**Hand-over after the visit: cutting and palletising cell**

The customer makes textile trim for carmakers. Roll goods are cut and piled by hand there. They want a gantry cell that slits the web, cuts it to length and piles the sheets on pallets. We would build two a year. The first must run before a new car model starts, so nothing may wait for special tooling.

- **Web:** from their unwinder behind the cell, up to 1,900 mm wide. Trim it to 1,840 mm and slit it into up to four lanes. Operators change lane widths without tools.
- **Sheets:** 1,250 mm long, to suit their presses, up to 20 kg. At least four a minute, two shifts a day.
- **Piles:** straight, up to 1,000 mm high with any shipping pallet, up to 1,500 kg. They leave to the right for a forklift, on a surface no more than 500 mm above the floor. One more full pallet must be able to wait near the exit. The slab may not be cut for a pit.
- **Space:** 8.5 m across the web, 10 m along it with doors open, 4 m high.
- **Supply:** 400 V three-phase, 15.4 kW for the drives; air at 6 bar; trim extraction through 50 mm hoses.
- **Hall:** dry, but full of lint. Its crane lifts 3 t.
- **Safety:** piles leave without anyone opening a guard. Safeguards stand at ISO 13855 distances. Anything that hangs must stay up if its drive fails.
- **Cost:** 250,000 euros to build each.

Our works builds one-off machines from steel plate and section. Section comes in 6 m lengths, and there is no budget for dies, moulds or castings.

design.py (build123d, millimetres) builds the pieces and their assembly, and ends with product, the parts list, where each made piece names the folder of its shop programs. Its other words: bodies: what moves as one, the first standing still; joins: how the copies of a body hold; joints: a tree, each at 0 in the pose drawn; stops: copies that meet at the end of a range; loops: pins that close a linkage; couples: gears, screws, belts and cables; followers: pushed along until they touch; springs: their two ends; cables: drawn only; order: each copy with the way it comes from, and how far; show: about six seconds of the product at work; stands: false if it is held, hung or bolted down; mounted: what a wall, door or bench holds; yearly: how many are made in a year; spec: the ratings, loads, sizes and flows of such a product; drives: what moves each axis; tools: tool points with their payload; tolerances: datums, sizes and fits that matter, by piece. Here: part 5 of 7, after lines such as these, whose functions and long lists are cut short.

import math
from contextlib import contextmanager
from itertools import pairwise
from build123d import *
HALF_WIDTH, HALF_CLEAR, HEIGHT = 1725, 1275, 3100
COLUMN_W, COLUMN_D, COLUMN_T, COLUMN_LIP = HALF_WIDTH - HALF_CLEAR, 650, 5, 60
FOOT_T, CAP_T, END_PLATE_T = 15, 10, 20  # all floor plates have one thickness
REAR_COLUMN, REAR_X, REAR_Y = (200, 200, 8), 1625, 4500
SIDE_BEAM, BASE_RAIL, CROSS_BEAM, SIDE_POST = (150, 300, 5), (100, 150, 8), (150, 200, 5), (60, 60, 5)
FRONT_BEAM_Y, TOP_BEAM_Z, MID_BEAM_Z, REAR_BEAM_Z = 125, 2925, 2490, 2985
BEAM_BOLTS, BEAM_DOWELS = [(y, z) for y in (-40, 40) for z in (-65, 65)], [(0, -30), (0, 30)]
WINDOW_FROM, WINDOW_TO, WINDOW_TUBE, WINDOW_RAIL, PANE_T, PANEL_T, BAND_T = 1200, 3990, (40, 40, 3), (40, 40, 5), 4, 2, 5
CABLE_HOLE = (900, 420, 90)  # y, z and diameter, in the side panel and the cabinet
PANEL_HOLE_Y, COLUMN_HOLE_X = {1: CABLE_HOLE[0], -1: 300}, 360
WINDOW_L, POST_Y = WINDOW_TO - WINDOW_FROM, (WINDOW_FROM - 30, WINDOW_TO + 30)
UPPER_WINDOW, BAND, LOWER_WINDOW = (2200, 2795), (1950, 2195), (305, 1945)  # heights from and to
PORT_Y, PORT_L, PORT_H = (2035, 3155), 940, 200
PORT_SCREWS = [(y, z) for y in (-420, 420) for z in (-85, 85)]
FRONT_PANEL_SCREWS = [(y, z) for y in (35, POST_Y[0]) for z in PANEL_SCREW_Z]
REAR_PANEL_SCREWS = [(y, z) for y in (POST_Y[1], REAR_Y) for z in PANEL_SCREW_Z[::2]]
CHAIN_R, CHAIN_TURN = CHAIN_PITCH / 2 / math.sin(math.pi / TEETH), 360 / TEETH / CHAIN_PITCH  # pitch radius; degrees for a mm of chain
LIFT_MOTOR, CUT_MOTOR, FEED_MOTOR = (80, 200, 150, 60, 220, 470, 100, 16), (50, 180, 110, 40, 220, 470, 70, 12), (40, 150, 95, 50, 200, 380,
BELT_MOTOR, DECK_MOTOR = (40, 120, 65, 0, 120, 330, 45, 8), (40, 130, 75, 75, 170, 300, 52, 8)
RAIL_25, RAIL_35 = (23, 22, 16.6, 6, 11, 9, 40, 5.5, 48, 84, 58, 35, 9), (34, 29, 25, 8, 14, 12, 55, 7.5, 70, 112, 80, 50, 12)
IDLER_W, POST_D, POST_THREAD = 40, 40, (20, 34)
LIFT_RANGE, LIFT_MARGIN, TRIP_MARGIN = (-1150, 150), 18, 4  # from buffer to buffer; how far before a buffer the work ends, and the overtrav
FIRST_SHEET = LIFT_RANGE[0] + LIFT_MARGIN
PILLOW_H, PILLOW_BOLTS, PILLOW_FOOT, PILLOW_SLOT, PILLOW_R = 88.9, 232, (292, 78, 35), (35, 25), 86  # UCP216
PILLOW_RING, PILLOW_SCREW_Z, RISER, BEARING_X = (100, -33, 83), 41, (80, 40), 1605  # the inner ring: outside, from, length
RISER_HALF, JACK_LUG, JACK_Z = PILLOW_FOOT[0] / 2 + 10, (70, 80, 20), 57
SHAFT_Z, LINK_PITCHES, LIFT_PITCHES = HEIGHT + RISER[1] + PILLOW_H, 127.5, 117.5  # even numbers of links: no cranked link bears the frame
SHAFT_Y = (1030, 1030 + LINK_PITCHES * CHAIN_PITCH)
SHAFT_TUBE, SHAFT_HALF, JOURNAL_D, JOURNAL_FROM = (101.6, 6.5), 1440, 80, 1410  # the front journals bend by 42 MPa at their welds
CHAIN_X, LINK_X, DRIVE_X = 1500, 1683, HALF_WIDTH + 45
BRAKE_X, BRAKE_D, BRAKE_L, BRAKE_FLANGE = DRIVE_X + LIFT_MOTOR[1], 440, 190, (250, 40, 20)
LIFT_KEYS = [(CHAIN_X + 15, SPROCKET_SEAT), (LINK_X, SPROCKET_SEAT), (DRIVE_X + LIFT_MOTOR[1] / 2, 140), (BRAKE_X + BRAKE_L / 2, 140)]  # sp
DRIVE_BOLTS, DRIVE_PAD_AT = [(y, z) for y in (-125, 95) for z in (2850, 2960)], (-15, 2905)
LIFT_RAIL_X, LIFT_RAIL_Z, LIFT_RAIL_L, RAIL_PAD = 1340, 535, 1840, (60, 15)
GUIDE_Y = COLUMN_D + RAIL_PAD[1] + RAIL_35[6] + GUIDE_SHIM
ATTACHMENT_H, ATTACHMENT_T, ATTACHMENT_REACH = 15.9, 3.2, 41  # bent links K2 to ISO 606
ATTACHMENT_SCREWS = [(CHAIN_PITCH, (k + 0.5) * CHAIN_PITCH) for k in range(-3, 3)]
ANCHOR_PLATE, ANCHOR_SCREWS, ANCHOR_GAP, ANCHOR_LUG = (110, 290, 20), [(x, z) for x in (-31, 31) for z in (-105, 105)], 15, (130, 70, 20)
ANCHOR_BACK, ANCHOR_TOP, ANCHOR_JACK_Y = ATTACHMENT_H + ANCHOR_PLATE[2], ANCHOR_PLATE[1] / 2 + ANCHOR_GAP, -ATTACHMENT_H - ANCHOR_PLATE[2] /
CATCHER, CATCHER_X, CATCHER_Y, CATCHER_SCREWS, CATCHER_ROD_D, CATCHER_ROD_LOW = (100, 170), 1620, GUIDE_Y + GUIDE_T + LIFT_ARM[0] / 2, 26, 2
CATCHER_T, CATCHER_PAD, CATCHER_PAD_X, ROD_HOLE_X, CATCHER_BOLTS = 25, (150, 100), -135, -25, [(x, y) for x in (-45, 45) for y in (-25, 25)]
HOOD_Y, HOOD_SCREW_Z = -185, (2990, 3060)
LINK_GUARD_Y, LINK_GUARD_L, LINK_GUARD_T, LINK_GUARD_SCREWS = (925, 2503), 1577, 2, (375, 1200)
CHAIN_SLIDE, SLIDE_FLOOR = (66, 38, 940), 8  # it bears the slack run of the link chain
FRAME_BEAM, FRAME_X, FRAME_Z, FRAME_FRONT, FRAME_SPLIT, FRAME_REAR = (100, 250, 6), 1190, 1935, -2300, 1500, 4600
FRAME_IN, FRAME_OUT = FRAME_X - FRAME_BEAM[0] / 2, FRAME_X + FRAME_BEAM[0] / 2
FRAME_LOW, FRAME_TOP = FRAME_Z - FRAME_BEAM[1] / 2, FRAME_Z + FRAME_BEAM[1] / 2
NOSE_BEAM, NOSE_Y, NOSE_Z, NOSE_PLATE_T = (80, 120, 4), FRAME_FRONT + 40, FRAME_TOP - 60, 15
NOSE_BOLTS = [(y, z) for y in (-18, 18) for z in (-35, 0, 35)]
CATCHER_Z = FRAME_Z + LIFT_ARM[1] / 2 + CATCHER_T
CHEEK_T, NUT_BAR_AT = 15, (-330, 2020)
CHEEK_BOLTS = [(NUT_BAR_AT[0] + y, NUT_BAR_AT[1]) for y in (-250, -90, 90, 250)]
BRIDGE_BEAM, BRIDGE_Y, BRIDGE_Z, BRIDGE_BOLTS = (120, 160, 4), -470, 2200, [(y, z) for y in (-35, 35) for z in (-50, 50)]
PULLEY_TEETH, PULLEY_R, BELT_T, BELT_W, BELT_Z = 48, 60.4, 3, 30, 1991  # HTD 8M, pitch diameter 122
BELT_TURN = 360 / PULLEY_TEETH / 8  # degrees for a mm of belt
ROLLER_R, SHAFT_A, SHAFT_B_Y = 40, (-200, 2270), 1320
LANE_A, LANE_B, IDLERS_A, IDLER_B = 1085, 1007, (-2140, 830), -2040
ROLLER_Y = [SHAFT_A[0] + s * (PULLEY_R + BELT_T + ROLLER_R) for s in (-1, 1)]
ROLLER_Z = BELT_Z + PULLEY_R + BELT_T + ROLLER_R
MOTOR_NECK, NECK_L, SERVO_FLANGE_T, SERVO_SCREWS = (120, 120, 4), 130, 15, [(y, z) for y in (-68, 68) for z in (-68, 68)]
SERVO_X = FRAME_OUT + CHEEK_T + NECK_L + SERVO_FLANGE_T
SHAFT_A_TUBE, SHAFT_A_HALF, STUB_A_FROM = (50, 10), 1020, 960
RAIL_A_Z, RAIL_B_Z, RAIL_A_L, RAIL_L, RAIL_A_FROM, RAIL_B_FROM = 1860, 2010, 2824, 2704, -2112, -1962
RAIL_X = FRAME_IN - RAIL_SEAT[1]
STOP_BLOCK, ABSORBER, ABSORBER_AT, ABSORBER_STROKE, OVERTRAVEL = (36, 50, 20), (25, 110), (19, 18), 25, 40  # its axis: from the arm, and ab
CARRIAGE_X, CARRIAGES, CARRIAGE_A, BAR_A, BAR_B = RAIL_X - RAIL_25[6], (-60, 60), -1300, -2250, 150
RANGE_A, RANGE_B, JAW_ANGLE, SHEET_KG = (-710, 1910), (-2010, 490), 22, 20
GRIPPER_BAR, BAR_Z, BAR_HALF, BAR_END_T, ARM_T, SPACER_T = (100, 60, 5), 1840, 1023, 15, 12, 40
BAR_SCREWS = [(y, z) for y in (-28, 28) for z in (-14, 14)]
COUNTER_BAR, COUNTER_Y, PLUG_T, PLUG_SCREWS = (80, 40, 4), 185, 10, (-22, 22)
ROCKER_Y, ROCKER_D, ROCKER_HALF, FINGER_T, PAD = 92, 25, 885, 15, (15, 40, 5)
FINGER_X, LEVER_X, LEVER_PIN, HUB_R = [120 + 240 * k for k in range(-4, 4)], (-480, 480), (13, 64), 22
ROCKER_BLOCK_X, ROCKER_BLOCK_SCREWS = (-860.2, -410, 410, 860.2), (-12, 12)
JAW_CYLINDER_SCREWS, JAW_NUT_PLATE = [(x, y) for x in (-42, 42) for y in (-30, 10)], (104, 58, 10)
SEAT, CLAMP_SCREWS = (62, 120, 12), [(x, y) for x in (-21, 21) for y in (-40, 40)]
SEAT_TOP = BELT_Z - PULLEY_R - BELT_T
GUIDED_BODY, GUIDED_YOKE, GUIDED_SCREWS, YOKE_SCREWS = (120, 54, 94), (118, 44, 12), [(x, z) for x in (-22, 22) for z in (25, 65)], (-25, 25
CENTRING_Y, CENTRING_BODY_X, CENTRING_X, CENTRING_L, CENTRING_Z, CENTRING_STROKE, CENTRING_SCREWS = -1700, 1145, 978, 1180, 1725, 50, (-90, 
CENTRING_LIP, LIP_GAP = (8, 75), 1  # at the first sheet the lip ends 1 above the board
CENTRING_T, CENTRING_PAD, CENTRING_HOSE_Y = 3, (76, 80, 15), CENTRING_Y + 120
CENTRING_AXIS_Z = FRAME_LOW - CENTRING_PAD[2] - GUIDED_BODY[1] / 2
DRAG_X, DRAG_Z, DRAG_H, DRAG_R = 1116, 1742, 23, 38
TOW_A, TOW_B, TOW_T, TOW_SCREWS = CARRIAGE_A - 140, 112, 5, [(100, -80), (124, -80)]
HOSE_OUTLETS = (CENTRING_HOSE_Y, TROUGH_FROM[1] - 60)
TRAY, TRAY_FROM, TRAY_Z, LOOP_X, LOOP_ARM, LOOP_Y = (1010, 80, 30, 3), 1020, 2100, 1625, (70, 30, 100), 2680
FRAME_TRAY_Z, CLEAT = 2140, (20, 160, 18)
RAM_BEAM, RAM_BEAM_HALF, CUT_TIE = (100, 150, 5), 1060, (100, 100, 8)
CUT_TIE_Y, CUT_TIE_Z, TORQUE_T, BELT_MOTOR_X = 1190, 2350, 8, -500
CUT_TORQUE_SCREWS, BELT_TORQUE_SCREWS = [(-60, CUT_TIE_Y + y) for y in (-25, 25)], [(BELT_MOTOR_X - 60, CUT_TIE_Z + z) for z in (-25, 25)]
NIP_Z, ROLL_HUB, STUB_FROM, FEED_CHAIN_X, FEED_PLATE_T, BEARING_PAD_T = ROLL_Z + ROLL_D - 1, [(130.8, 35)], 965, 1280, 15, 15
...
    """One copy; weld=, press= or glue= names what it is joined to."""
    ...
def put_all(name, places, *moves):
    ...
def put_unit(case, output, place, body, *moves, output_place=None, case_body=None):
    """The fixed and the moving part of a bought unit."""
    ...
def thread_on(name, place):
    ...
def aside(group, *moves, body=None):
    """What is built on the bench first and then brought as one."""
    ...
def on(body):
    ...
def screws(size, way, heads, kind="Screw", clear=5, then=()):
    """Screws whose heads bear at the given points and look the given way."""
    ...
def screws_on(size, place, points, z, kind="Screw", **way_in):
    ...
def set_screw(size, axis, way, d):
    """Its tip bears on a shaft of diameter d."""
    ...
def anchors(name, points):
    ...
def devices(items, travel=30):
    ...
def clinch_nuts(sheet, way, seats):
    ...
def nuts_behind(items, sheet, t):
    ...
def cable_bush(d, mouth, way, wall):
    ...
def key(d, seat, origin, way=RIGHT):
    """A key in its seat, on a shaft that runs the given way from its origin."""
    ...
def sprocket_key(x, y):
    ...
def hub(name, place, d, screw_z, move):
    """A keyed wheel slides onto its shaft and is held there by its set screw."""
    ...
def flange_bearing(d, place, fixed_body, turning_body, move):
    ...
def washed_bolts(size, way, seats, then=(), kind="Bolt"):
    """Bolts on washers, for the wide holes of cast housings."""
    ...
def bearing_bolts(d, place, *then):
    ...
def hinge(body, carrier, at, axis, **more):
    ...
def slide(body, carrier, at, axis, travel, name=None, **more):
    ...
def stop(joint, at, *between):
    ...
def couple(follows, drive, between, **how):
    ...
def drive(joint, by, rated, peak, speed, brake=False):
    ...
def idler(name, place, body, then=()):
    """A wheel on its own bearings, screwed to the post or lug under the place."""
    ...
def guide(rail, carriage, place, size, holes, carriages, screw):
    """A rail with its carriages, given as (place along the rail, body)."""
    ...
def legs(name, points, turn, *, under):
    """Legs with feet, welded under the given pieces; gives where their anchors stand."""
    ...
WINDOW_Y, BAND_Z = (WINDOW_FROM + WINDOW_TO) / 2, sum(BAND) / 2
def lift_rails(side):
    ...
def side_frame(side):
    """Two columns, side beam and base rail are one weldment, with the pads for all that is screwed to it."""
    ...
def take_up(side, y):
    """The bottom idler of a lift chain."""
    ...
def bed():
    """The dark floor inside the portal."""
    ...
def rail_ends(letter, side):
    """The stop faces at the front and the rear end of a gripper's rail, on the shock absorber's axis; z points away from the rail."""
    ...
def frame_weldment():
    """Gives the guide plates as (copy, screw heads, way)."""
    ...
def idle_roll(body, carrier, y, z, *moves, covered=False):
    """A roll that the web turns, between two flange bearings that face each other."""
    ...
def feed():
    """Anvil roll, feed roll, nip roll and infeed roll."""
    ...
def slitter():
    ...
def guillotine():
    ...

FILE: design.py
def jaws(letter, origin):
    """A gripper bar with counter bar, rocker and fingers, and the two cylinders that shut them."""
    gripper, jaw, colour = f"gripper {letter}", f"jaw {letter}", " A" * (letter == "A")
    counter, rocker = origin * Pos(0, COUNTER_Y, JAW_DROP - COUNTER_BAR[1] / 2), origin * Pos(0, ROCKER_Y, 0)
    beam = put("Gripper bar" + colour, origin)
    for x in LEVER_X:
        put("Jaw nut plate", origin * Pos(x, -10, GRIPPER_BAR[1] / 2 - GRIPPER_BAR[2] - JAW_NUT_PLATE[2]), RIGHT * math.copysign(650, x), weld=beam)
    for side in SIDES:
        put("Bar end", origin * Pos(side * BAR_HALF - BAR_END_T * (side < 0), 0, 0), RIGHT * side * 50, weld=beam)
    with aside(f"counter bar {letter}", DOWN * 100):
        tube = put("Counter bar" + colour, counter * facing((PLUG_T - BAR_HALF, 0, 0), RIGHT))
        plugs = [counter * facing((side * (BAR_HALF - PLUG_T), 0, 0), RIGHT * side) for side in SIDES]
        for place in plugs:
            put("Bar plug", place, along(place) * 50, weld=tube)
        if letter == "B":
            put("Shelf", origin * Pos(0, 0, JAW_DROP), FRONT * 50, weld=tube)
        else:
            put("Ramp", origin * Pos(0, COUNTER_Y + COUNTER_BAR[0] / 2, JAW_DROP), REAR * 50, weld=tube)
    for place in plugs:
        screws_on((8, 25), place, [(y, 0) for y in PLUG_SCREWS], PLUG_T + BAR_END_T)
    with aside(f"rocker {letter}", UP * 200, body=jaw):
        put("Rocker shaft", rocker)
        for x in sorted([*FINGER_X, *LEVER_X, *ROCKER_BLOCK_X], key=abs):
            place, move = rocker * Pos(x, 0, 0), RIGHT * math.copysign(ROCKER_HALF + 30 - abs(x), x)
            if x in ROCKER_BLOCK_X:
                put("Rocker block", place, move, body=gripper)
            elif x in LEVER_X:
                put("Lever pin", place * facing((0, -20, 0), REAR), REAR * 50, press=put("Jaw lever", place, move))
            else:
                finger = put("Finger", place, move)
                set_screw((8, 12), place.position, UP, ROCKER_D - 0.05)  # set with the jaw under pressure, which takes up the bow of the bars
                put("Finger pad", origin * Pos(x, COUNTER_Y, JAW_DROP), DOWN * 30, glue=finger)
    screws((8, 25), FRONT, [origin.position + Vector(x, GRIPPER_BAR[0] / 2 - GRIPPER_BAR[2], z) for x in ROCKER_BLOCK_X for z in ROCKER_BLOCK_SCREWS], clear=GRIPPER_BAR[0])
    fork = Vector(0, *LEVER_PIN).normalized()
    for k, x in enumerate(LEVER_X, 1):
        piston, pin = f"piston {letter}{k}", rocker * Pos(x, *LEVER_PIN)
        cylinder = put_unit("Jaw cylinder", "Jaw cylinder rod", origin * Pos(x, 0, LEVER_PIN[1]), piston, fork * 100, output_place=pin)
        screws_on((6, 25), origin * Pos(x, 0, 0), JAW_CYLINDER_SCREWS, GRIPPER_BAR[1] / 2 + 8)
        slide(piston, gripper, pin.position, FRONT, (0, 25))  # the other 5 of the stroke press the pads home
        LOOPS.append({"type": "slot", "between": [jaw, piston], "at": listed(pin.position), "axis": listed(RIGHT), "along": listed(fork)})
    hinge(jaw, gripper, rocker.position, RIGHT, range=[0, JAW_ANGLE])
    drive(jaw, cylinder, 130, 130, 150)  # both cylinders at 6 bar; one is named for the pair
    TOOLS.append({"on": tube, "at": listed(counter.position + UP * COUNTER_BAR[1] / 2), "payload_kg": SHEET_KG})


def gripper_rails(letter, middle, travel):
    body, (rail, first, z, _, holes) = f"gripper {letter}", GRIPPER_RAILS[letter]
    slide(body, "frame", (0, middle, z), REAR, travel)
    for side in SIDES:
        carriages = guide(rail, "Gripper carriage", facing((side * RAIL_X, first, z), LEFT * side, REAR), RAIL_25, holes, [(middle + y - first, body) for y in CARRIAGES], (6, 20))
        for k, (place, end, striker) in enumerate(zip(rail_ends(letter, side), travel, carriages), 1):
            plunger = f"{HAND[side].lower()} absorber {letter}{k}"  # a pair takes the 160 J of a loaded gripper that runs away at full speed
            _, pin = put_unit("Shock absorber", "Absorber plunger", place, plunger, along(place) * 50, LEFT * side * 50)
            slide(plunger, "frame", place.position, along(place), (0, ABSORBER_STROKE))
            FOLLOWERS.append({"joint": plunger, "between": [pin, striker], "toward": -1})
            if side > 0:
                stop(body, end, striker, f"Stop block-{PLACES['Stop block'].index(place) + 1}")


def grippers():
    """Rails and both grippers; B hangs from the upper rails, A reaches forward from the lower ones."""
    devices(ON_FRAME_ARM, 120)
    gripper_rails("A", CARRIAGE_A, RANGE_A)
    bar_end, seat_z = BAR_HALF + BAR_END_T, SEAT_TOP - SEAT[2]
    with aside("gripper A", FRONT * 1300, body="gripper A"):
        jaws("A", Pos(0, BAR_A, BAR_Z))
        for side in SIDES:
            out, end = RIGHT * side, facing((side * bar_end, BAR_A, BAR_Z), RIGHT * side)
            put("Bar spacer", end, out * 50)
            with aside(f"{HAND[side]} arm of A", out * 50):
                arm = put("Gripper arm", Pos(side * CARRIAGE_X - ARM_T * (side > 0), BAR_A, BAR_Z))
                put("Clamp seat", Pos(side * LANE_A, CARRIAGE_A, seat_z), UP * 50, weld=arm)
                if side > 0:
                    put("Cable cleat", facing((CARRIAGE_X, TOW_A - CLEAT[1] / 2 + 20, DRAG_Z + 2 * DRAG_R + (DRAG_H + CLEAT[0]) / 2), out, UP), out * 50, weld=arm)  # it tows the energy chain
            screws_on((8, 65), end, BAR_SCREWS, SPACER_T + ARM_T)
    gripper_rails("B", BAR_B, RANGE_B)
    with aside("gripper B", UP * 600, body="gripper B"):
        jaws("B", Pos(0, BAR_B, BAR_Z))
        for side in SIDES:
            with aside(f"{HAND[side]} hanger of B", RIGHT * side * 100):
                hanger = put("Gripper hanger", Pos(side * bar_end - ARM_T * (side < 0), BAR_B, BAR_Z))
                put("Clamp seat", Pos(side * LANE_B, BAR_B, seat_z), LEFT * side * 50, weld=hanger)
            screws_on((8, 25), facing((side * bar_end, BAR_B, BAR_Z), RIGHT * side), BAR_SCREWS, ARM_T)
    for side in SIDES:
        with on("gripper A"):
            screws_on((6, 20), facing((side * CARRIAGE_X, CARRIAGE_A, RAIL_A_Z), LEFT * side), CARRIAGE_SCREWS, ARM_T)
        with on("gripper B"):
            face = facing((side * CARRIAGE_X, BAR_B, RAIL_B_Z), LEFT * side)
            put("Carriage spacer", face, UP * 200)
            screws_on((6, 60), face, CARRIAGE_SCREWS, SPACER_T + ARM_T)
    with on("gripper B"):
        put("Tow arm", Pos(-bar_end, BAR_B, BAR_Z), DOWN * 20, FRONT * 250, RIGHT * 60, DOWN * 150)
        screws((6, 20), RIGHT, [(-BAR_HALF, BAR_B + y, BAR_Z + z) for y, z in TOW_SCREWS])


def bridge():
    """Cheeks, cross beam and shaft A with its servo; gives the pulleys and the servo."""
    y, z = SHAFT_A
    bearings, pulleys = {side: facing((side * FRAME_OUT, y, z), LEFT * side) for side in SIDES}, {}

    def cheek(side):
        piece = put("Cheek", Pos(side * FRAME_OUT - CHEEK_T * (side < 0), 0, 0))
        for roller in ROLLER_Y:
            put("Roller post", facing((side * FRAME_OUT, roller, ROLLER_Z), LEFT * side), LEFT * side * 50, weld=piece)
        return piece

    with aside("bridge", UP * 500):
        left = cheek(-1)
        neck = put("Motor neck", facing((-FRAME_OUT - CHEEK_T, y, z), LEFT), LEFT * 50, weld=left)
        put("Motor flange", facing((SERVO_FLANGE_T - SERVO_X, y, z), LEFT), LEFT * 50, weld=neck)
        with aside("shaft A", RIGHT * 400, body="shaft A"):
            tube = put("Shaft A tube", facing((-SHAFT_A_HALF, y, z), RIGHT))
            for side, stub in zip(SIDES, STUBS_A):
                put(stub, Pos(0, y, z) * turned_round(side), RIGHT * side * 100, weld=tube)
                key(30, STUBS_A[stub][1][0], (0, y, z), RIGHT * side)
                pulleys[side] = hub("Drive pulley A", facing((side * LANE_A, y, z), RIGHT * side), 30, 28, RIGHT * side * 450)
                flange_bearing(30, bearings[side], "frame", "shaft A", RIGHT * side * 300)
            key(30, STUBS_A["Drive stub A"][1][1], (0, y, z), LEFT)
        with aside("bridge beam", RIGHT * 100):
            beam = put("Bridge beam", facing((NOSE_PLATE_T - FRAME_OUT, BRIDGE_Y, BRIDGE_Z), RIGHT))
            ends = [facing((side * (FRAME_OUT - NOSE_PLATE_T), BRIDGE_Y, BRIDGE_Z), RIGHT * side) for side in SIDES]
            for end in ends:
                put("Bridge plate", end, along(end) * 50, weld=beam)
        with aside("right cheek", RIGHT * 200):
            cheek(1)
        for side, end in zip(SIDES, ends):
            screws_on((10, 30), end, BRIDGE_BOLTS, NOSE_PLATE_T + CHEEK_T)
            bearing_bolts(30, bearings[side])
        flange = facing((-SERVO_X, y, z), LEFT)
        servo = put_unit("Servo A", "Servo A shaft", flange, "shaft A", LEFT * 100)
        screws_on((8, 30), flange, SERVO_SCREWS, 15)
    for side in SIDES:
        screws((16, 40), RIGHT * side, [(side * (FRAME_OUT + CHEEK_T), *bolt) for bolt in CHEEK_BOLTS], "Bolt")
    hinge("shaft A", "frame", (0, y, z), RIGHT)
    return pulleys, servo


def shaft_b():
    bearings, pulleys = [facing((side * (FRAME_IN - BEARING_PAD_T), SHAFT_B_Y, BELT_Z), LEFT * side) for side in SIDES], {}
    face = Vector(BELT_MOTOR_X, SHAFT_B_Y, BELT_Z)
    with aside("shaft B", REAR * 10, UP * 900, body="shaft B"):
        put("Shaft B", Pos(0, SHAFT_B_Y, BELT_Z))
        key(SHAFT_B_D, SHAFT_B[1][1], (0, SHAFT_B_Y, BELT_Z))
        servo = put_unit("Servo B", "Servo B shaft", facing(face, RIGHT, UP), "shaft B", LEFT * 800, output_place=facing(face, RIGHT), case_body="frame")
        with on("frame"):
            put("Belt torque plate", Pos(face), LEFT * 700)
            screws((8, 20), LEFT, spots(facing(face, RIGHT), square(BELT_MOTOR[6]), -TORQUE_T))
        for side, bearing in zip(SIDES, bearings):
            key(SHAFT_B_D, SHAFT_B[1][2], (0, SHAFT_B_Y, BELT_Z), RIGHT * side)
            pulleys[side] = hub("Drive pulley B", facing((side * LANE_B, SHAFT_B_Y, BELT_Z), RIGHT * side), SHAFT_B_D, 28, RIGHT * side * 200)
            flange_bearing(SHAFT_B_D, bearing, "frame", "shaft B", RIGHT * side * 100)
    for bearing in bearings:
        bearing_bolts(SHAFT_B_D, bearing, UP * 150, REAR * 40)
    screws((8, 20), REAR, [(x, CUT_TIE_Y + CUT_TIE[0] / 2 + TORQUE_T, z) for x, z in BELT_TORQUE_SCREWS])
    hinge("shaft B", "frame", face, RIGHT)
    return pulleys, servo


def belts(letter, lane, idlers, clamp_y, pulleys, servo):
    """The two belts of one gripper, their idlers and the clamps that tie them to it."""
    gripper, shaft = f"gripper {letter}", f"shaft {letter}"
    for side in SIDES:
        wheels = {}
        for k, (name, y, z) in enumerate(idlers, 1):
            body = f"{HAND[side].lower()} idler {letter}{k}"
            wheels[body] = name, idler(name, facing((side * (lane + IDLER_W / 2), y, z), LEFT * side), body, then=[FRONT * 200] * (y > 0))
        belt = thread_on(f"Belt {letter}", Pos(side * lane, 0, 0))
        with on(gripper):
            clamp = put("Belt clamp", Pos(side * lane, clamp_y, SEAT_TOP), UP * 20, LEFT * side * 200)
            screws_on((6, 25), Pos(side * lane, clamp_y, SEAT_TOP), CLAMP_SCREWS, 15, clear=13, then=[LEFT * side * 200])
        for body, (name, wheel) in wheels.items():
            couple(body, shaft, [wheel, pulleys[side]], belt=belt, **({"crossed": True} if name == "Belt roller" else {}))
    couple(shaft, gripper, [pulleys[side], clamp], belt=belt, ratio=BELT_TURN)  # both belts pull; one is named
    drive(gripper, servo, 730, 2100, 1900, brake=True)  # 45 N m and 300 rpm on pulleys of 122; it stops from full speed in 0.1 s and 95


def nose():
    ends = [facing((side * (FRAME_IN - NOSE_PLATE_T), NOSE_Y, NOSE_Z), RIGHT * side) for side in SIDES]
    with aside("nose", UP * 200):
        beam = put("Nose beam", facing((NOSE_PLATE_T - FRAME_IN, NOSE_Y, NOSE_Z), RIGHT))
        for end in ends:
            put("Nose plate", end, along(end) * 50, weld=beam)
    for end in ends:
        screws_on((10, 20), end, NOSE_BOLTS, NOSE_PLATE_T + FRAME_BEAM[2], clear=FRAME_BEAM[0])


def centring(side):
    body, z = f"{HAND[side].lower()} centring", CENTRING_AXIS_Z
    mouth = facing((side * CENTRING_BODY_X, CENTRING_Y, z), RIGHT * side)
    yoke, blade = mouth * Pos(0, 0, -GUIDED_YOKE[2]), Pos(side * CENTRING_X, CENTRING_Y, CENTRING_Z) * turned_round(side)
    with aside(body, DOWN * 200):
        cylinder = put_unit("Guided cylinder", "Guided cylinder yoke", mouth, body, output_place=yoke)
        with on(body):
            put("Centring bracket", Pos(yoke.position) * turned_round(side), LEFT * side * 50)
            screws((8, 16), LEFT * side, spots(yoke, [(y, 0) for y in YOKE_SCREWS], -5))
            pusher = put("Centring plate", blade, LEFT * side * 100)
            put("Centring lip", blade * Pos(-CENTRING_LIP[0] / 2, 0, PALLET_Z + PALLET[2] + LIP_GAP - FIRST_SHEET - CENTRING_Z), LEFT * side * 50, glue=pusher)
            screws_on((5, 10), blade, [(32, y) for y in CENTRING_SCREWS], CENTRING_T, "Button screw")
    screws((8, 65), DOWN, [(mouth * Pos(x, -GUIDED_BODY[1] / 2, k)).position for x, k in GUIDED_SCREWS])
    slide(body, "frame", yoke.position, LEFT * side, (0, CENTRING_STROKE))
    drive(body, cylinder, 750, 750, 300)


def chain_adjuster(side, y):
    """The chain pulls the plate up against the jack screw; four bolts lock it once the frame hangs level."""
    back = facing((side * CHAIN_X, y - CHAIN_R - ANCHOR_BACK, FRAME_Z), REAR)
    jack = Pos(side * CHAIN_X, y - CHAIN_R + ANCHOR_JACK_Y, FRAME_Z + ANCHOR_PLATE[1] / 2)
    put("Anchor plate", back, REAR * 50)
    washed_bolts((12, 30), REAR, spots(back, ANCHOR_SCREWS, ANCHOR_PLATE[2]))
    screws_on((12, 80), jack, [(0, 0)], 80)


def catcher(side):
    """It holds the frame itself, whatever fails in chains, keys, shafts or drive, and whenever the door is unlocked."""
    place = Pos(side * CATCHER_X, CATCHER_Y, CATCHER_Z) * turned_round(side)
    put_unit("Safety catcher", "Catcher rod", place, "portal", DOWN * 40, RIGHT * side * 300)
    put("Catcher plate", place, UP * 60, LEFT * side * 110, REAR * 60, UP * 300)
    screws_on((16, 40), place * Pos(CATCHER_PAD_X, 0, 0), CATCHER_BOLTS, CATCHER_T, "Bolt", clear=60, then=(REAR * 60, UP * 250))
    screws_on((8, 40), place, square(CATCHER_SCREWS), CATCHER_T)


def lifting_frame():
    """It is fitted out on trestles, craned in and screwed to its carriages."""
    with on("frame"):
        with aside("lifting frame", REAR * 50, UP * 1800):
            guides = frame_weldment()
            feed()
            slitter()
            drive_b = shaft_b()
            guillotine()
            grippers()
            nose()
            belts("A", LANE_A, [*(("Idler pulley", y, BELT_Z) for y in IDLERS_A), *(("Belt roller", y, ROLLER_Z) for y in ROLLER_Y)], CARRIAGE_A, *bridge())
            belts("B", LANE_B, [("Idler pulley", IDLER_B, BELT_Z)], BAR_B, *drive_b)
            for side in SIDES:
                centring(side)
                for y in SHAFT_Y:
                    chain_adjuster(side, y)
            devices(ON_FRAME_TAIL + ON_LEFT_TAIL + ON_STAND)
            for y in HOSE_OUTLETS:
                cable_bush(25, (FRAME_X, y, FRAME_LOW), DOWN, "Right frame arm-1")
        for rail in (rail for side in SIDES for rail in lift_rails(side)):
            put("Guide shim", rail * Pos(FRAME_Z - LIFT_RAIL_Z, 0, RAIL_35[6]) * Rot(0, 0, 90), UP * 450)
        for _, heads, way in guides.values():
            screws((8, 30), way, heads)
        for side in SIDES:
            catcher(side)
    slide("frame", "portal", (0, GUIDE_Y, FRAME_Z), UP, LIFT_RANGE, "lift")
    return guides[1, 0][0]


# ---------------------------------------------------------------- Cross beams, lift drive and panels

def cross_beam(name, half, y, z, wall):
    ends = [facing((side * half, y, z), RIGHT * side) for side in SIDES]
    with aside(name, UP * (HEIGHT + 200 - z)):
        beam = put(name, Pos(0, y, z) if name == "Top beam" else facing((-half, y, z), RIGHT))
        plates = [put("Beam end", end, along(end) * 50, weld=beam) for end in ends]
        if name == "Top beam":
            devices(ON_TOP_BEAM)
    for end, piece in zip(ends, plates):
        for spot in spots(end, BEAM_DOWELS, END_PLATE_T + wall - 24):
            put("Dowel", facing(spot, along(end)), along(end) * 500, press=piece)  # its hole is reamed through column and end plate together once the portal is square
        screws_on((16, 25), end, BEAM_BOLTS, END_PLATE_T + wall)
        if name == "Top beam":
            cable_bush(25, end.position + along(end) * (END_PLATE_T + wall), along(end), piece)


def lift_shaft(body, y, right_journal, inward):
    """Gives the lift sprockets by side, and the link sprocket."""
    sprockets, blocks = {}, [facing((side * BEARING_X, y, SHAFT_Z), LEFT * side) for side in SIDES]
    with aside(body, UP * 300, body=body):
        tube = put("Shaft tube", facing((-SHAFT_HALF, y, SHAFT_Z), RIGHT))
        for side, journal, block in zip(SIDES, (right_journal, "Plain journal"), blocks):
            out = RIGHT * side
            plug = put("Shaft plug", facing((side * JOURNAL_FROM, y, SHAFT_Z), out), out * 100, weld=tube)
            put(journal, Pos(0, y, SHAFT_Z) * turned_round(side), out * 100, weld=plug)
            sprocket_key(side * LIFT_KEYS[0][0], y)
            sprockets[side] = hub("Lift sprocket", facing((side * CHAIN_X, y, SHAFT_Z), -out), JOURNAL_D, 25, out * 650)
            put_unit("Pillow block housing", "Pillow block ring", block, body, out * 550, case_body="portal")
            set_screw((8, 12), (block * Pos(0, 0, PILLOW_SCREW_Z)).position, Plane(block).x_dir, JOURNAL_D)
        sprocket_key(LINK_X, y)
        link = hub(("Front" if inward == REAR else "Rear") + " link sprocket", facing((LINK_X, y, SHAFT_Z), RIGHT), JOURNAL_D, 0, RIGHT * 450)
    washed_bolts((20, 70), UP, [(side * BEARING_X, y + s * PILLOW_BOLTS / 2, SHAFT_Z - PILLOW_H + PILLOW_FOOT[2]) for side in SIDES for s in SIDES], kind="Screw")
    jack = facing(Vector(BEARING_X, y, HEIGHT + JACK_Z) + inward * (RISER_HALF + JACK_LUG[2]), inward)  # it sets the link chain and bears its pull
    put("Lock nut M16", jack, inward * 20)
    screws_on((16, 40), jack, [(0, 0)], 10, "Bolt")
    hinge(body, "portal", (0, y, SHAFT_Z), RIGHT)
    return sprockets, link

def lift_drive(idlers):
    shafts = {y: (body, *lift_shaft(body, y, journal, inward))
              for y, body, journal, inward in zip(SHAFT_Y, ("front shaft", "rear shaft"), ("Link journal", "Drive journal"), (REAR, FRONT))}
    with on("rear shaft"):
        for seat in LIFT_KEYS[2:]:
            key(JOURNAL_D, seat, (0, SHAFT_Y[1], SHAFT_Z))
    face, brake = facing((DRIVE_X, SHAFT_Y[1], SHAFT_Z), RIGHT), facing((BRAKE_X, SHAFT_Y[1], SHAFT_Z), RIGHT)
    with aside("lift drive", RIGHT * 400):
        put("Drive plate", face * Pos(0, 0, -20))
        motor = put_unit("Lift motor", "Lift motor shaft", face, "rear shaft", RIGHT * 50)
        screws((16, 40), LEFT, spots(face, square(LIFT_MOTOR[6]), -20), "Bolt")
        put_unit("Shaft brake", "Shaft brake hub", brake, "rear shaft", RIGHT * 50)
        screws_on((16, 40), brake, square(LIFT_MOTOR[6]), BRAKE_FLANGE[2], "Bolt", clear=BRAKE_L)
    screws_on((16, 40), face, [(y, z - SHAFT_Z) for y, z in DRIVE_BOLTS], 0, "Bolt")
    for start in LINK_GUARD_Y:
        put("Link guard", Pos(HALF_WIDTH, start, HEIGHT), RIGHT * 200)
        put("Chain slide", Pos(HALF_WIDTH, start, HEIGHT + LINK_GUARD_T), UP * 10, LEFT * 200)
        screws((5, 16), UP, [(HALF_WIDTH - 35, start + y, HEIGHT + LINK_GUARD_T + SLIDE_FLOOR) for y in LINK_GUARD_SCREWS], clear=CHAIN_SLIDE[1])
    couple("front shaft", "rear shaft", [link for _, _, link in shafts.values()], belt=thread_on("Link chain", facing((LINK_X, SHAFT_Y[0], SHAFT_Z), RIGHT)))
    for y, (shaft, sprockets, _) in shafts.items():
        for side in SIDES:
            chain = thread_on("Lift chain", facing((side * CHAIN_X, y, SHAFT_Z), RIGHT, DOWN))
            with on("frame"):
                for turn in (0, 180):
                    tab = facing((side * CHAIN_X, y - CHAIN_R - ATTACHMENT_H, FRAME_Z), REAR) * Rot(0, 0, turn)
                    links = put("Chain attachment", tab, REAR * 40, Plane(tab).x_dir * 20, UP * 300)
                    screws_on((6, 20), tab, ATTACHMENT_SCREWS, ATTACHMENT_T, clear=20, then=(Plane(tab).x_dir * 20, UP * 400))
            couple(idlers[side, y][0], shaft, [idlers[side, y][1], sprockets[side]], belt=chain)
            put(f"{HAND[side]} chain hood", Pos(side * (HALF_WIDTH - SIDE_BEAM[0]), y, 0), UP * 500)
            screws((5, 10), LEFT * side, [(side * (HALF_WIDTH - SIDE_BEAM[0] - 2), y + HOOD_Y - 35, z) for z in HOOD_SCREW_Z], "Button screw")
    couple("rear shaft", "lift", [sprockets[side], links], belt=chain, ratio=-CHAIN_TURN)  # all four chains carry the frame; one is named
    drive("lift", motor, 25800, 38000, 145, brake=True)  # 1990 N m on sprockets of 154; the frame asks 1790, the motor's brake holds 4400 and the shaft's 3600


def panels(side):
    out, outer, tube = RIGHT * side, side * HALF_WIDTH, WINDOW_TUBE[0]
    for name, points in ((f"{HAND[side]} panel", FRONT_PANEL_SCREWS), ("Rear panel", REAR_PANEL_SCREWS)):
        if name == "Right panel":
            with aside("panel with nuts", out * 100):
                nuts_behind(ON_PANEL, put(name, Pos(outer, 0, 0)), PANEL_T)
        elif side > 0:
            with aside("panel with duct", out * 100):
                panel = put(name, Pos(outer, 0, 0))
                for k in (0.5, 1.5):
                    put("Cable tray", facing((outer + PANEL_T + TRAY[2], DUCT_Y, DUCT_LOW + k * TRAY[0]), out, UP), out * 50, weld=panel)
        else:
            put(name, Pos(outer - PANEL_T, 0, 0), out * 100)
        screws((5, 10), out, [(outer + side * PANEL_T, y, z) for y, z in points], "Button screw")
    cable_bush(90, (outer + side * PANEL_T, PANEL_HOLE_Y[side], CABLE_HOLE[1]), out, f"{HAND[side]} panel-1")
    for level, window in (("Upper", UPPER_WINDOW), ("Lower", LOWER_WINDOW)):
        x = outer - side * tube / 2
        with aside(f"{HAND[side]} {level.lower()} window", out * 200):
            sill = put("Window rail", Pos(x, WINDOW_Y, window[0] + tube / 2) * turned_round(side))
            uprights = [put(f"{level} stile", Pos(x, WINDOW_Y - s * (WINDOW_L - tube) / 2, 0) * turned_round(s), UP * 50, weld=sill) for s in SIDES]
            if level == "Lower":
                uprights.append(put("Mullion", Pos(x, WINDOW_Y, window[0] + tube), UP * 50, weld=sill))
            put("Window rail", Pos(x, WINDOW_Y, window[1] - tube / 2) * turned_round(side), UP * 50, weld=uprights)
            for y in PANE_AT:
                glaze(f"{level} pane", facing((outer - side * tube, WINDOW_Y + y, sum(window) / 2), -out), PANE_W, window[1] - window[0])
        for y, way in ((WINDOW_FROM + WINDOW_TUBE[2], REAR), (WINDOW_TO - WINDOW_TUBE[2], FRONT)):
            screws((5, 10), way, [(x, y, z) for z in stile_screws(window)], "Button screw", tube)
    for y in PORT_Y:
        port = facing((outer, y, BAND_Z), out)
        put("Port pane", port, out * 50)
        put("Port frame", port * Pos(0, 0, PANE_T), out * 50)
        screws_on((5, 12), port, PORT_SCREWS, PANE_T + PANEL_T, "Button screw")


def glaze(name, place, w, h):
    put(name, place, along(place) * 50)
    put_all("Glazing screw", [place * Pos(x, y, PANE_T) for x, y in pane_screws(w, h)], along(place) * 17)


def portal():
    buffers = [side_frame(side) for side in SIDES]
    idlers = {(side, y): take_up(side, y) for side in SIDES for y in SHAFT_Y}
    bed()
    guide_plate = lifting_frame()
    for end, buffer in zip(LIFT_RANGE, buffers[0]):
        stop("lift", end, guide_plate, buffer)
    devices(ON_COLUMN)
    cross_beam("Middle beam", FRONT_BEAM_HALF, FRONT_BEAM_Y, MID_BEAM_Z, COLUMN_T)
    cross_beam("Top beam", FRONT_BEAM_HALF, FRONT_BEAM_Y, TOP_BEAM_Z, COLUMN_T)
    cross_beam("Rear beam", REAR_BEAM_HALF, REAR_Y, REAR_BEAM_Z, REAR_COLUMN[2])
    lift_drive(idlers)
    for side in SIDES:
        panels(side)
    devices(ON_PANEL)


# ---------------------------------------------------------------- Conveyors, pallet and the pale deck

def conveyor_frame(name, origin):
    tail, xs = tail_x(name), (tail_x(name) + 130, tail_x(name) / 2, HEAD_BEARER_X)
    with aside(f"{name} frame", UP * 500):
        front = put(f"{name} front channel", origin)
        bearers = [put("Bearer", origin * Pos(x, 0, 0), REAR * 100, weld=front) for x in xs]
        rear = put(f"{name} rear channel", origin, REAR * 100, weld=bearers)
        put("Earth stud", origin * facing(EARTH_STUDS["conveyor"], REAR), REAR * 30, weld=rear)
        for s, web in zip(SIDES, (rear, front)):
            seat = (NUT_PLATE_AT[0], s * (DECK_W / 2 - CHANNEL_T) + NUT_PLATE[2] * (s < 0), NUT_PLATE_AT[1])
            put("Nut plate", origin * facing(seat, FRONT), FRONT * s * 100, weld=web)
        for y in STRANDS:
            put(f"{name} track", origin * Pos(0, y, 0), UP * 100, weld=bearers)
            put("Tail lug", origin * Pos(tail, y + IDLER_W / 2 + 20, HEAD_Z), LEFT * 100, weld=bearers[0])
        if name == "Deck":
            put("Cell rail", CELL_RAIL_PLACE, UP * 100, weld=bearers[:2])
            for s, web in zip(SIDES, (rear, front)):
                put("Lane guard", facing((LANE_GUARD_X, DECK_Y + s * (DECK_W + LANE_GUARD[0]) / 2, LANE_GUARD_Z), RIGHT), REAR * s * 100, weld=web)
        points = [(origin.position.X + x, DECK_Y + y) for x in xs for y in LEG_Y]
        feet = legs("Leg", points, lambda x, y: 0, under=[bearer for bearer in bearers for _ in LEG_Y])
    anchors("Foot anchor", feet)
    devices([(device, origin * place) for device, place in ON_BEARER] + ON_CELL_RAIL * (name == "Deck"))


def conveyor_head(name, origin, body):
    """Head shaft, sprockets and end beam between two slotted plates; gives the sprockets and the motor."""
    t, half = HEAD_PLATE[3], DECK_W / 2
    bearings = [origin * facing((0, s * half, HEAD_Z), FRONT * s) for s in SIDES]
    plugs = [origin * facing((END_BEAM_X, s * (half - PLUG_T), DECK_Z - COUNTER_BAR[1] / 2), REAR * s) for s in SIDES]
    with aside(f"{name} head", UP * 400):
        with on(body):
            put("Head shaft", origin * Pos(0, 0, HEAD_Z) * Rot(0, 0, 90))
            sprockets, middle = {}, origin * facing((0, 0, HEAD_Z), REAR)
            flange_bearing(HEAD_SHAFT_D, middle, "portal", body, REAR * 1350)
            for y, seat in sorted(zip(STRANDS, HEAD_KEYS), key=lambda pair: abs(pair[0])):
                key(HEAD_SHAFT_D, seat, middle.position, REAR)
                sprockets[y] = hub("Sprocket", origin * facing((0, y, HEAD_Z), REAR), HEAD_SHAFT_D, 25, REAR * math.copysign(1350 - abs(y), y))
        for bearing, plate_name, y in zip(bearings, ("Rear head plate", "Front head plate"), (half + t, -half)):
            flange_bearing(HEAD_SHAFT_D, bearing, "portal", body, -along(bearing) * 250)
            put(plate_name, origin * Pos(0, y, 0), -along(bearing) * 200)
            bearing_bolts(HEAD_SHAFT_D, bearing)
        with aside(f"{name} end beam", UP * 450):
            beam = put("Bay end beam", plugs[1] * Rot(0, 180, 0))
            put("Middle plate", origin, LEFT * 100, weld=beam)
            if name == "Deck":
                put("End skirt", origin * Pos(END_BEAM_X + COUNTER_BAR[0] / 2, 0, 0), RIGHT * 100, weld=beam)
            for plug in plugs:
                put("Bar plug", plug, along(plug) * 50, weld=beam)
            for y in PLATE_Y if name == "Bay" else ():
                put("Transfer plate", origin * Pos(END_BEAM_X + 25, y, DECK_Z), UP * 50, weld=beam)
        for plug in plugs:
            screws_on((8, 25), plug, [(x, 0) for x in PLUG_SCREWS], PLUG_T + t)
        bearing_bolts(HEAD_SHAFT_D, middle)
    for s in SIDES:
        screws((10, 30), REAR * s, [origin.position + Vector(x, s * (half + t), z) for x, z in HEAD_SCREWS])
    with on(body):
        key(HEAD_SHAFT_D, HEAD_KEYS[-1], middle.position, REAR)
    face = origin * facing((0, half + t, HEAD_Z), REAR)
    motor = put_unit("Conveyor motor", "Conveyor motor shaft", face, body, REAR * 135)
    screws((8, 30), FRONT, spots(face, square(DECK_MOTOR[6]), -t), clear=80)
    hinge(body, "portal", face.position, REAR)
    return sprockets, motor


def conveyor(name):
    """Four chains between five plates; gives the motor, and a sprocket with its chain."""
    origin, body, strands = Pos(CONVEYORS[name][0], DECK_Y, 0), f"{name.lower()} conveyor", {}
    conveyor_frame(name, origin)
    sprockets, motor = conveyor_head(name, origin, body)
    for k, y in reversed(list(enumerate(STRANDS, 1))):
        tail, strip = origin * facing((tail_x(name), y, HEAD_Z), FRONT), origin * Pos(0, y, DECK_Z)
        put(f"{name} wear strip", strip, UP * 50)
        screws_on((5, 12), strip, [(x, 0) for x in strip_screws(name)], WEAR_STRIP[1], "Countersunk screw")
        wheel = idler("Idler sprocket", tail * Pos(0, 0, -IDLER_W / 2), f"{name.lower()} tail {k}")
        strands[k] = sprockets[y], thread_on(f"{name} chain", tail)
        couple(f"{name.lower()} tail {k}", body, [wheel, sprockets[y]], belt=strands[k][1])
    for k, y in enumerate(PLATE_Y):
        place, edge = origin * Pos(0, y, DECK_Z + DECK_PLATE_T / 2), y in (PLATE_Y[0], PLATE_Y[-1])
        if name == "Bay" and k in (1, 2):
            with aside(f"stop plate {k}", UP * 100):
                put("Pallet stop", facing((-(PALLET[0] + PALLET_STOP[0]) / 2, DECK_Y + y - PALLET_STOP[1] / 2, DECK_Z + DECK_PLATE_T + PALLET_STOP[2] / 2), REAR), UP * 50, weld=put("Bay plate", place))
        else:
            put(f"{name} {'edge ' * edge}plate", place * Rot(180 * (k == 0), 0, 0), UP * 100)
        seats = dict.fromkeys(plate_screws(name), DECK_PLATE_T / 2)
        if name == "Bay":
            put("Lead plate", place * Pos(min(seats), 0, DECK_PLATE_T / 2), UP * 100)
            seats[min(seats)] += DECK_PLATE_T
        screws((5, 12), UP, [(place * Pos(x, row, z)).position for x, z in seats.items() for row in top_plate_edges(edge)[2]], "Button screw")
    return motor, strands[2]


def conveyors():
    motor, _ = conveyor("Bay")
    drive("bay conveyor", motor, 315, 470, 140)
    motor, (sprocket, chain) = conveyor("Deck")
    head = CONVEYORS["Deck"][0]
    front, end = Pos(head, DECK_Y - DECK_W / 2, 0) * Rot(0, 0, -90), Pos(head + END_BEAM_X + COUNTER_BAR[0] / 2, DECK_Y, 0)
    put("Front skirt", front, FRONT * 100)
    screws((5, 10), FRONT, [(front * Pos(SKIRT_T, y, z)).position for y in FRONT_SKIRT_SCREWS for z in SKIRT_SCREW_Z], "Button screw")
    with aside("pallet", UP * 100, body="pallet"):
        board = put("Pallet board", Pos(PALLET_X, PALLET_Y, PALLET_Z))
        for y in BATTEN_Y:
            put("Batten", facing((PALLET_X - PALLET[0] / 2, PALLET_Y + y, PALLET_Z - BATTEN[1] / 2), RIGHT), DOWN * 50, glue=board)
    travel = (-PALLET_X, end.position.X - PALLET_X - PALLET[0] / 2)
    slide("pallet", "portal", (PALLET_X, PALLET_Y, PALLET_Z), RIGHT, travel, lifts_off=True)
    stop("pallet", travel[0], board, "Pallet stop-1")
    stop("pallet", travel[1], board, "End skirt-1")
    couple("deck conveyor", "pallet", [sprocket, board], belt=chain, ratio=CHAIN_TURN)
    drive("pallet", motor, 4080, 6100, 185)  # 315 N m on sprockets of 154


def pale_deck():
    """Where full pallets wait, right of the portal."""
    x, z = SPARE_FROM + SPARE_L / 2, sum(SPARE_SIDE) / 2
    with aside("pale deck", UP * 800):
        front = put("Spare side", facing((x, SPARE_Y - SPARE_W / 2, z), FRONT))
        bearers = [put("Spare bearer", facing((SPARE_FROM + k, SPARE_Y - SPARE_W / 2 + 3, BEARER_Z), REAR), REAR * 100, weld=front) for k in SPARE_BEARERS]
        rear = put("Spare side", facing((x, SPARE_Y + SPARE_W / 2, z), REAR), REAR * 100, weld=bearers)
        for k in range(-2, 3):
            put("Spare slat", Pos(x, SPARE_Y + k * SLAT_PITCH, SPARE_SIDE[1]), UP * 100, weld=bearers)
        put("Spare skirt", Pos(SPARE_FROM + SPARE_L, SPARE_Y, 0), RIGHT * 100, weld=[front, rear])
        posts = [put("Back post", Pos(SPARE_FROM + k, SPARE_Y + (SPARE_W + FENCE_TUBE[1]) / 2, SPARE_SIDE[0]), REAR * 100, weld=rear) for k in SPARE_BEARERS]
        put("Back rail", facing((x, SPARE_Y + SPARE_W / 2 - 30, sum(BACK_RAIL) / 2), FRONT), UP * 400, weld=posts)
        points = [(SPARE_FROM + k, SPARE_Y + s * 1.5 * SLAT_PITCH) for k in SPARE_BEARERS for s in SIDES]
        feet = legs("Leg", points, lambda x, y: 0, under=[bearer for bearer in bearers for _ in SIDES])
    anchors("Foot anchor", feet)


# ---------------------------------------------------------------- Fence, air supply and controls

def fence_frame(name, line, posts, ends):
    """Sill and top rail with posts between them, and caps on their open ends; gives the sill."""
    sill_at, rail_at = line * Pos(0, 0, FENCE_LOW + SILL[1] / 2), line * Pos(0, 0, FENCE_TOP - FENCE_TUBE[1] / 2)
    sill = put(f"{name} sill", sill_at)
    rail = put(f"{name} rail", rail_at, UP * 50, weld=[put(post, place, UP * 50, weld=sill) for post, place in posts])
    for x, way in ends:
        for cap, place, tube in (("Sill cap", sill_at, sill), ("Tube cap", rail_at, rail)):
            end = place * facing((x, 0, 0), way)
            put(cap, end, along(end) * 50, weld=tube)
    return sill


def fence():
    y, pane_z = FENCE_FACE + FENCE_TUBE[1] / 2, (POST_LOW + POST_HIGH) / 2
    with aside("fence base", FRONT * 400):
        black = put("Black beam", facing((-FENCE_HALF, FENCE_Y, BLACK_LOW + BLACK_BEAM[1] / 2), RIGHT))
        yellow = put("Yellow beam", Pos(0, FENCE_Y, FENCE_LOW), UP * 50, weld=black)
        for side in SIDES:
            for cap, z, beam in (("Black cap", BLACK_LOW + BLACK_BEAM[1] / 2, black), ("Yellow cap", FENCE_LOW - YELLOW_BEAM[1] / 2, yellow)):
                put(cap, facing((side * FENCE_HALF, FENCE_Y, z), RIGHT * side), RIGHT * side * 50, weld=beam)
        feet = legs("Short leg", [(x, FENCE_Y) for x in FENCE_LEG_X], lambda x, y: -90, under=[black] * 3)
        for k, x in enumerate(FENCE_LEG_X[:2], 1):
            put("Floor tie", facing((x + BEARER[0] / 2, FENCE_Y, FOOT_T + WINDOW_TUBE[1] / 2 + 5), RIGHT), FRONT * 200, weld=[f"Short leg-{k}", f"Short leg-{k + 1}"])
    anchors("Foot anchor", feet)
    with aside("front fence", FRONT * 300):
        posts = [("Corner post", Pos(CORNER_X, y, 0)), *(("Fence post", Pos(x, y, POST_LOW)) for x in FENCE_POST_X), ("Gate post", Pos(GATE_X, y, 0))]
        sill = fence_frame("Front", Pos(0, y, 0), posts, ((FENCE_FROM, LEFT), (FENCE_TO, RIGHT)))
        for x in FENCE_TAB_X:
            put("Fence tab", Pos(x, RETURN_FROM + 22, FENCE_LOW), REAR * 50, weld=sill)
        for x, w in FENCE_PANES:
            glaze("Narrow pane" if w == FENCE_PANES[0][1] else "Wide pane", facing((x, RETURN_FROM, pane_z), REAR), w, PANE_H)
        devices(ON_GATE_POST)
    screws((6, 20), UP, [(x + k, RETURN_FROM + 24, FENCE_LOW + 10) for x in FENCE_TAB_X for k in TAB_SCREWS])
    line, post_y = Pos(CORNER_X, RETURN_FROM, 0) * Rot(0, 0, 90), [RETURN_FROM + FENCE_TUBE[0] / 2 + k * RETURN_PITCH for k in range(RETURN_BAYS + 1)]
    with aside("return fence", LEFT * 1000):
        posts = [("Return stile", Pos(CORNER_X, post_y[0], 0)), *(("Fence post", Pos(CORNER_X, k, POST_LOW)) for k in post_y[1:])]
        sill = fence_frame("Return", line, posts, ((RETURN_L, RIGHT),))
        feet = legs("Return leg", [(CORNER_X, k) for k in post_y[1::2]], lambda x, y: 180, under=[sill] * 2)
        put("Kick plate", line * facing((RETURN_L - KICK_PLATE[0] / 2, FENCE_TUBE[0] / 2, FENCE_LOW - KICK_PLATE[1] / 2), REAR), LEFT * 50, weld=["Return leg-1", "Return leg-2"])
        for x in RETURN_PANES:
            glaze("Return pane", line * facing((x, -FENCE_TUBE[0] / 2, pane_z), FRONT), RETURN_PITCH - 20, PANE_H)
    screws((5, 10), REAR, [(CORNER_X, RETURN_FROM + FENCE_TUBE[2], z) for z in RETURN_SCREW_Z], "Button screw", FENCE_TUBE[1])
    anchors("Foot anchor", feet)
    tabs = [facing((BARRIER_X, RETURN_FROM, BARRIER_Z), REAR), facing((BARRIER_X, 0, BARRIER_Z), FRONT)]
    with aside("barrier", RIGHT * 300):
        barrier = put("Barrier", tabs[0] * Pos(0, 0, BARRIER_TAB_T))
        for tab in tabs:
            put("Barrier tab", tab, -along(tab) * 50, weld=barrier)
    for tab in tabs:
        screws_on((5, 16), tab, [(0, z) for z in BARRIER_SCREWS], BARRIER_TAB_T)


def screen():
    """It closes the gap that the fence leaves for servo A."""
    half = FENCE_RAIL[0] / 2
    for k, (y, turn) in enumerate(zip(SCREEN_Y, (90, -90)), 1):
        foot = Pos(SCREEN_X, y, 0) * Rot(0, 0, turn)
        with aside(f"screen post {k}", UP * 2200):
            post = put("Screen post", Pos(SCREEN_X, y, 0), UP * 50, weld=put("Foot", foot))
            put("Tube cap", Pos(SCREEN_X, y, FENCE_TOP), UP * 50, weld=post)
        anchors("Foot anchor", spots(foot, [(FOOT_ANCHOR, 0)]))
    for name, way, posts in (("Screen front", REAR, [0]), ("Screen side", LEFT, [0, SCREEN_Y[0] - SCREEN_Y[1]])):
        place = facing(Vector(SCREEN_X, SCREEN_Y[0], SCREEN_Z) + way * half, way)
        put(name, place, way * 30)
        put_all("Glazing screw", [place * Pos(x, z, PANE_T) for x in posts for z in SCREEN_SCREWS], way * 17)


def grid_post():
    foot = Pos(GRID_POST_X, GRID_POST_Y, 0)
    with aside("grid post", RIGHT * 400):
        post = put("Grid post", foot, UP * 50, weld=put("Foot", foot * Rot(0, 0, 90)))
        cable_bush(25, (GRID_POST_X - GRID_POST[0] / 2, GRID_POST_Y, POST_INLET_Z), LEFT, post)
    anchors("Foot anchor", spots(foot, [(0, FOOT_ANCHOR)]))
    devices(ON_GRID_POST)


def rear_guard():
    """It closes the portal's rear. Its door is the way in for threading and for setting the knives, and unlocks only when all stands still."""
    y, half = GUARD_Y - GUARD_POST[1] / 2, FENCE_RAIL[1] / 2
    feet = [Pos(DOOR_POST_X, GUARD_Y - half, 0), *(Pos(side * (FRAME_IN + GUARD_POST[0] / 2), y, 0) for side in SIDES)]
    posts = []
    for side, foot in zip(SIDES, feet[1:]):
        with aside(f"{HAND[side]} rear guard", REAR * 500):
            posts.append(put("Guard post", foot * Pos(0, 0, FOOT_T), UP * 50, weld=put("Foot", foot * Rot(0, 0, 90))))
            for z in GUARD_Z:
                put("Guard wing", Pos(side * (FRAME_IN + GUARD_POST[0]), GUARD_Y, z) * Rot(0, 90 - 90 * side, 0), RIGHT * side * 50, weld=posts[-1])
            put("Bearing pad", facing((side * FRAME_IN, y, ENTRY_Z), LEFT * side), LEFT * side * 50, weld=posts[-1])
            if side < 0:
                last = [posts[-1]] * 2
                for k in (0.5, 1.5):
                    last = [put("Guard panel", facing((k * GUARD_PANEL_W - FRAME_IN, GUARD_Y, z), REAR, UP), RIGHT * 50, weld=before) for z, before in zip(GUARD_Z, last)]
                jamb = put("Door post", feet[0], RIGHT * 50, weld=last)
                put("Foot", feet[0] * Rot(0, 0, 90), DOWN * 50, weld=jamb)
                tabs = [put("Fence tab", facing((DOOR_X[0] + 22, GUARD_Y - GUARD_LIP, z), FRONT, UP), RIGHT * 50, weld=jamb) for z in DOOR_STOP_Z]
                cable_bush(25, (DOOR_POST_X, GUARD_Y - 2 * half, POST_INLET_Z), FRONT, jamb)
                devices(ON_DOOR_POST)
    anchors("Foot anchor", [foot.position + REAR * FOOT_ANCHOR for foot in feet])
    screws((5, 10), REAR, [(side * REAR_X, REAR_Y + REAR_COLUMN[1] / 2 + GUARD_T, tier + z) for side in SIDES for tier in GUARD_Z for z in WING_SCREWS], "Button screw")
    idle_roll("entry", "portal", y, ENTRY_Z, REAR * 400)
    pins = [Pos(DOOR_X[1] - DOOR_GAP / 2, GUARD_Y + HINGE[2], z) for z in HINGE_Z]
    with aside("guard door", REAR * 200, body="door"):
        door = put("Guard panel", DOOR_PLACE)
        top = put("Guard panel", DOOR_PLACE * Pos(GUARD_H, 0, 0), UP * 50, weld=door)
        for pin, sheet in zip(pins, (door, top)):
            fixed, leaf = put_unit("Door hinge", "Hinge leaf", pin, "door", REAR * 50, case_body="portal")
            JOINS.extend([[leaf, sheet, "weld"], [fixed, posts[0], "weld"]])
        nuts_behind(ON_DOOR, door, GUARD_T)
        devices(ON_DOOR)
    hinge("door", "portal", pins[0].position, DOWN, range=[0, DOOR_ANGLE], holds_by="hand")
    stop("door", 0, door, tabs[0])


def floor_covers():
    for x, y, turn in COVERS:
        place = Pos(x, y, 0) * Rot(0, 0, turn)
        MOUNTED.append(put("Floor cover", place, UP * 50))
        anchors("Cover anchor", spots(place, COVER_ANCHORS))
    box = Pos(*FLOOR_BOX, 0)
    MOUNTED.append(put("Floor box", box, UP * 50))
    anchors("Cover anchor", ears("Floor box", box, 0))


def air_supply():
    top, riser = Pos(TRUNK_X, 0, TRUNK_H), Pos(RISER_X, RISER_BOX[1] / 2, 0)
    feet = [Pos(TRUNK_X + side * (TRUNK_W / 2 - 30), y, 0) * turned_round(side) for side in SIDES for y in (TRUNK_FROM + 200, TRUNK_FROM + TRUNK_L - 250)]
    with aside("trunk", LEFT * 500):
        trunk = put("Trunk", Pos(TRUNK_X, 0, 0))
        clinch_nuts(trunk, DOWN, spots(top * Pos(0, RECEIVER_Y, -3), SADDLE_SCREWS) + spots(top * Pos(0, AIR_HOOD_Y, -3), AIR_HOOD_SCREWS))
        for y, way in ((TRUNK_FROM, FRONT), (TRUNK_FROM + TRUNK_L, REAR)):
            put("Trunk end", facing((TRUNK_X, y, (TRUNK_H + FOOT_T) / 2), way), way * 50, weld=trunk)
        for foot in feet:
            put("Foot", foot, DOWN * 50, weld=trunk)
    anchors("Foot anchor", [(foot * Pos(FOOT_ANCHOR, 0, 0)).position for foot in feet])
    put("Air receiver", top * Pos(0, RECEIVER_Y, 0), UP * 100)
    screws_on((5, 16), top * Pos(0, RECEIVER_Y, 0), SADDLE_SCREWS, 6)
    with aside("air hood", UP * 400):
        hood = put("Air hood", top * Pos(0, AIR_HOOD_Y, 0))
        for side in SIDES:
            put("Air hood side", top * Pos(0, AIR_HOOD_Y, 0) * turned_round(side), RIGHT * side * 50, weld=hood)
    screws_on((5, 10), top * Pos(0, AIR_HOOD_Y, 0), AIR_HOOD_SCREWS, 2, "Button screw")
    with aside("riser", LEFT * 400):
        casing = put("Riser", riser)
        nuts_behind(ON_RISER, casing, 2)
        put("Riser base", riser, DOWN * 50, weld=casing)
        put("Riser cap", riser * Pos(0, 0, RISER_BOX[2]), UP * 50, weld=casing)
    anchors("Foot anchor", spots(riser, RISER_ANCHORS))
    devices(ON_RISER)


def cabinet():
    origin, middle = Pos(CABINET_X, CABINET_Y, CABINET_Z), Pos(CABINET_X, CABINET_Y + CABINET[1] / 2, CABINET_Z)
    with aside("cabinet", UP * 1000):
        floor = put("Cabinet lid", middle)
        put("Earth stud", Pos(*EARTH_STUDS["cabinet"]), UP * 30, weld=floor)
        with aside("cabinet shell", UP * 50):
            shell = put("Cabinet shell", origin, weld=floor)
            nuts_behind(ON_CABINET, shell, CABINET_T)
            clinch_nuts(shell, REAR, [origin.position + Vector(x, CABINET_T, z) for x, z in DOOR_SCREWS])
        put("Cabinet lid", middle * Pos(0, 0, CABINET[2] - CABINET_T), UP * 50, weld=shell)
        points = [(p.X, p.Y) for p in spots(middle, [(s * CABINET_LEGS[0], t * CABINET_LEGS[1]) for s in SIDES for t in SIDES])]
        feet = legs("Cabinet leg", points, lambda x, y: 180 * (x < CABINET_X), under=[floor] * 4)
        for x, z in CHASSIS_SCREWS:
            put("Chassis stud", origin * facing((x, CABINET[1] - CABINET_T, z), FRONT), FRONT * 450, weld=shell)
        with aside("chassis", FRONT * 450):
            nuts_behind(ON_CHASSIS, put("Chassis", Pos(CABINET_X, CHASSIS_Y, CABINET_Z)), 3)
            devices(ON_CHASSIS)
        screws((8, 16), FRONT, [(CABINET_X + x, CHASSIS_Y, CABINET_Z + z) for x, z in CHASSIS_SCREWS])
        devices(ON_CABINET)
        for side in SIDES:
            put("Cable entry", facing((CABINET_X + side * CABINET[0] / 2, *CABLE_HOLE[:2]), RIGHT * side), RIGHT * side * 30, press=shell)
        with aside("door", FRONT * 50):
            put("Earth stud", facing(EARTH_STUDS["door"], REAR), REAR * 30, weld=put("Cabinet door", origin * facing((0, 0, CABINET[2] / 2), FRONT)))
        screws((5, 10), FRONT, [(CABINET_X + x, CABINET_Y - CABINET_T, CABINET_Z + z) for x, z in DOOR_SCREWS], "Button screw")
    anchors("Foot anchor", feet)
    for x in NOTICE_POSTS:
        foot = Pos(NOTICE_X + x, NOTICE_Y + WINDOW_TUBE[1] / 2, 0)
        with aside(f"notice post {x}", FRONT * 200):
            put("Notice post", foot, UP * 50, weld=put("Foot", foot * Rot(0, 0, -90)))
        anchors("Foot anchor", spots(foot, [(0, -FOOT_ANCHOR)]))
    put("Notice panel", facing((NOTICE_X, NOTICE_Y, NOTICE_Z + NOTICE[1] / 2), FRONT), FRONT * 50)
    screws((5, 10), FRONT, [(NOTICE_X + x, NOTICE_Y - 2, z) for x, z in NOTICE_SCREWS], "Button screw")

def desk():
    origin, (w, deep, high), half = Pos(DESK_X, DESK_Y, 0), DESK, FENCE_TUBE[0] / 2
    corners = [(s, t) for s in SIDES for t in SIDES]
    with aside("desk", UP * 1100):
        top = put("Desk top", origin * Pos(0, 0, high))
        feet = legs("Desk leg", [(DESK_X + s * w / 2, DESK_Y + t * deep / 2) for s, t in corners], lambda x, y: 180 * (x < DESK_X), under=[top] * 4)
        leg, front = {corner: f"Desk leg-{k}" for k, corner in enumerate(corners, 1)}, []
        for z in (DESK_RING_Z, high - half):
            for s in SIDES:
                front.append(put("Desk front rail", origin * facing((half - w / 2, s * deep / 2, z), RIGHT), REAR * s * 100, weld=[leg[1, s], leg[-1, s]]))
                put("Desk side rail", origin * facing((s * w / 2, half - deep / 2, z), REAR), RIGHT * s * 150, weld=[leg[s, 1], leg[s, -1]])
        mast_y = -deep / 2 - half - WINDOW_TUBE[1] / 2
        mast = put("Desk mast", origin * Pos(DESK_MAST_X, mast_y, DESK_RING_Z - half), FRONT * 50, weld=front[1::2])
        put("Mast head", origin * facing((DESK_MAST_X, mast_y - 60, DESK_MAST_H + WINDOW_TUBE[1] / 2), REAR), UP * 50, weld=mast)
        cable_bush(25, origin.position + Vector(*DESK_HOLE, high + DESK_TOP_T), UP, top)
        with aside("console", UP * 400):
            console = put("Console", CONSOLE_PLACE, weld=top)
            nuts_behind(ON_CONSOLE, console, 2)
        for side in SIDES:
            put("Console side", CONSOLE_PLACE * Pos(side * (CONSOLE[0] / 2 - 1), 0, 0), RIGHT * side * 50, weld=console)
        devices(ON_CONSOLE + ON_DESK)
    anchors("Foot anchor", feet)


portal()
floor_covers()
conveyors()
fence()
screen()
grid_post()
rear_guard()
air_supply()
pale_deck()
cabinet()
desk()
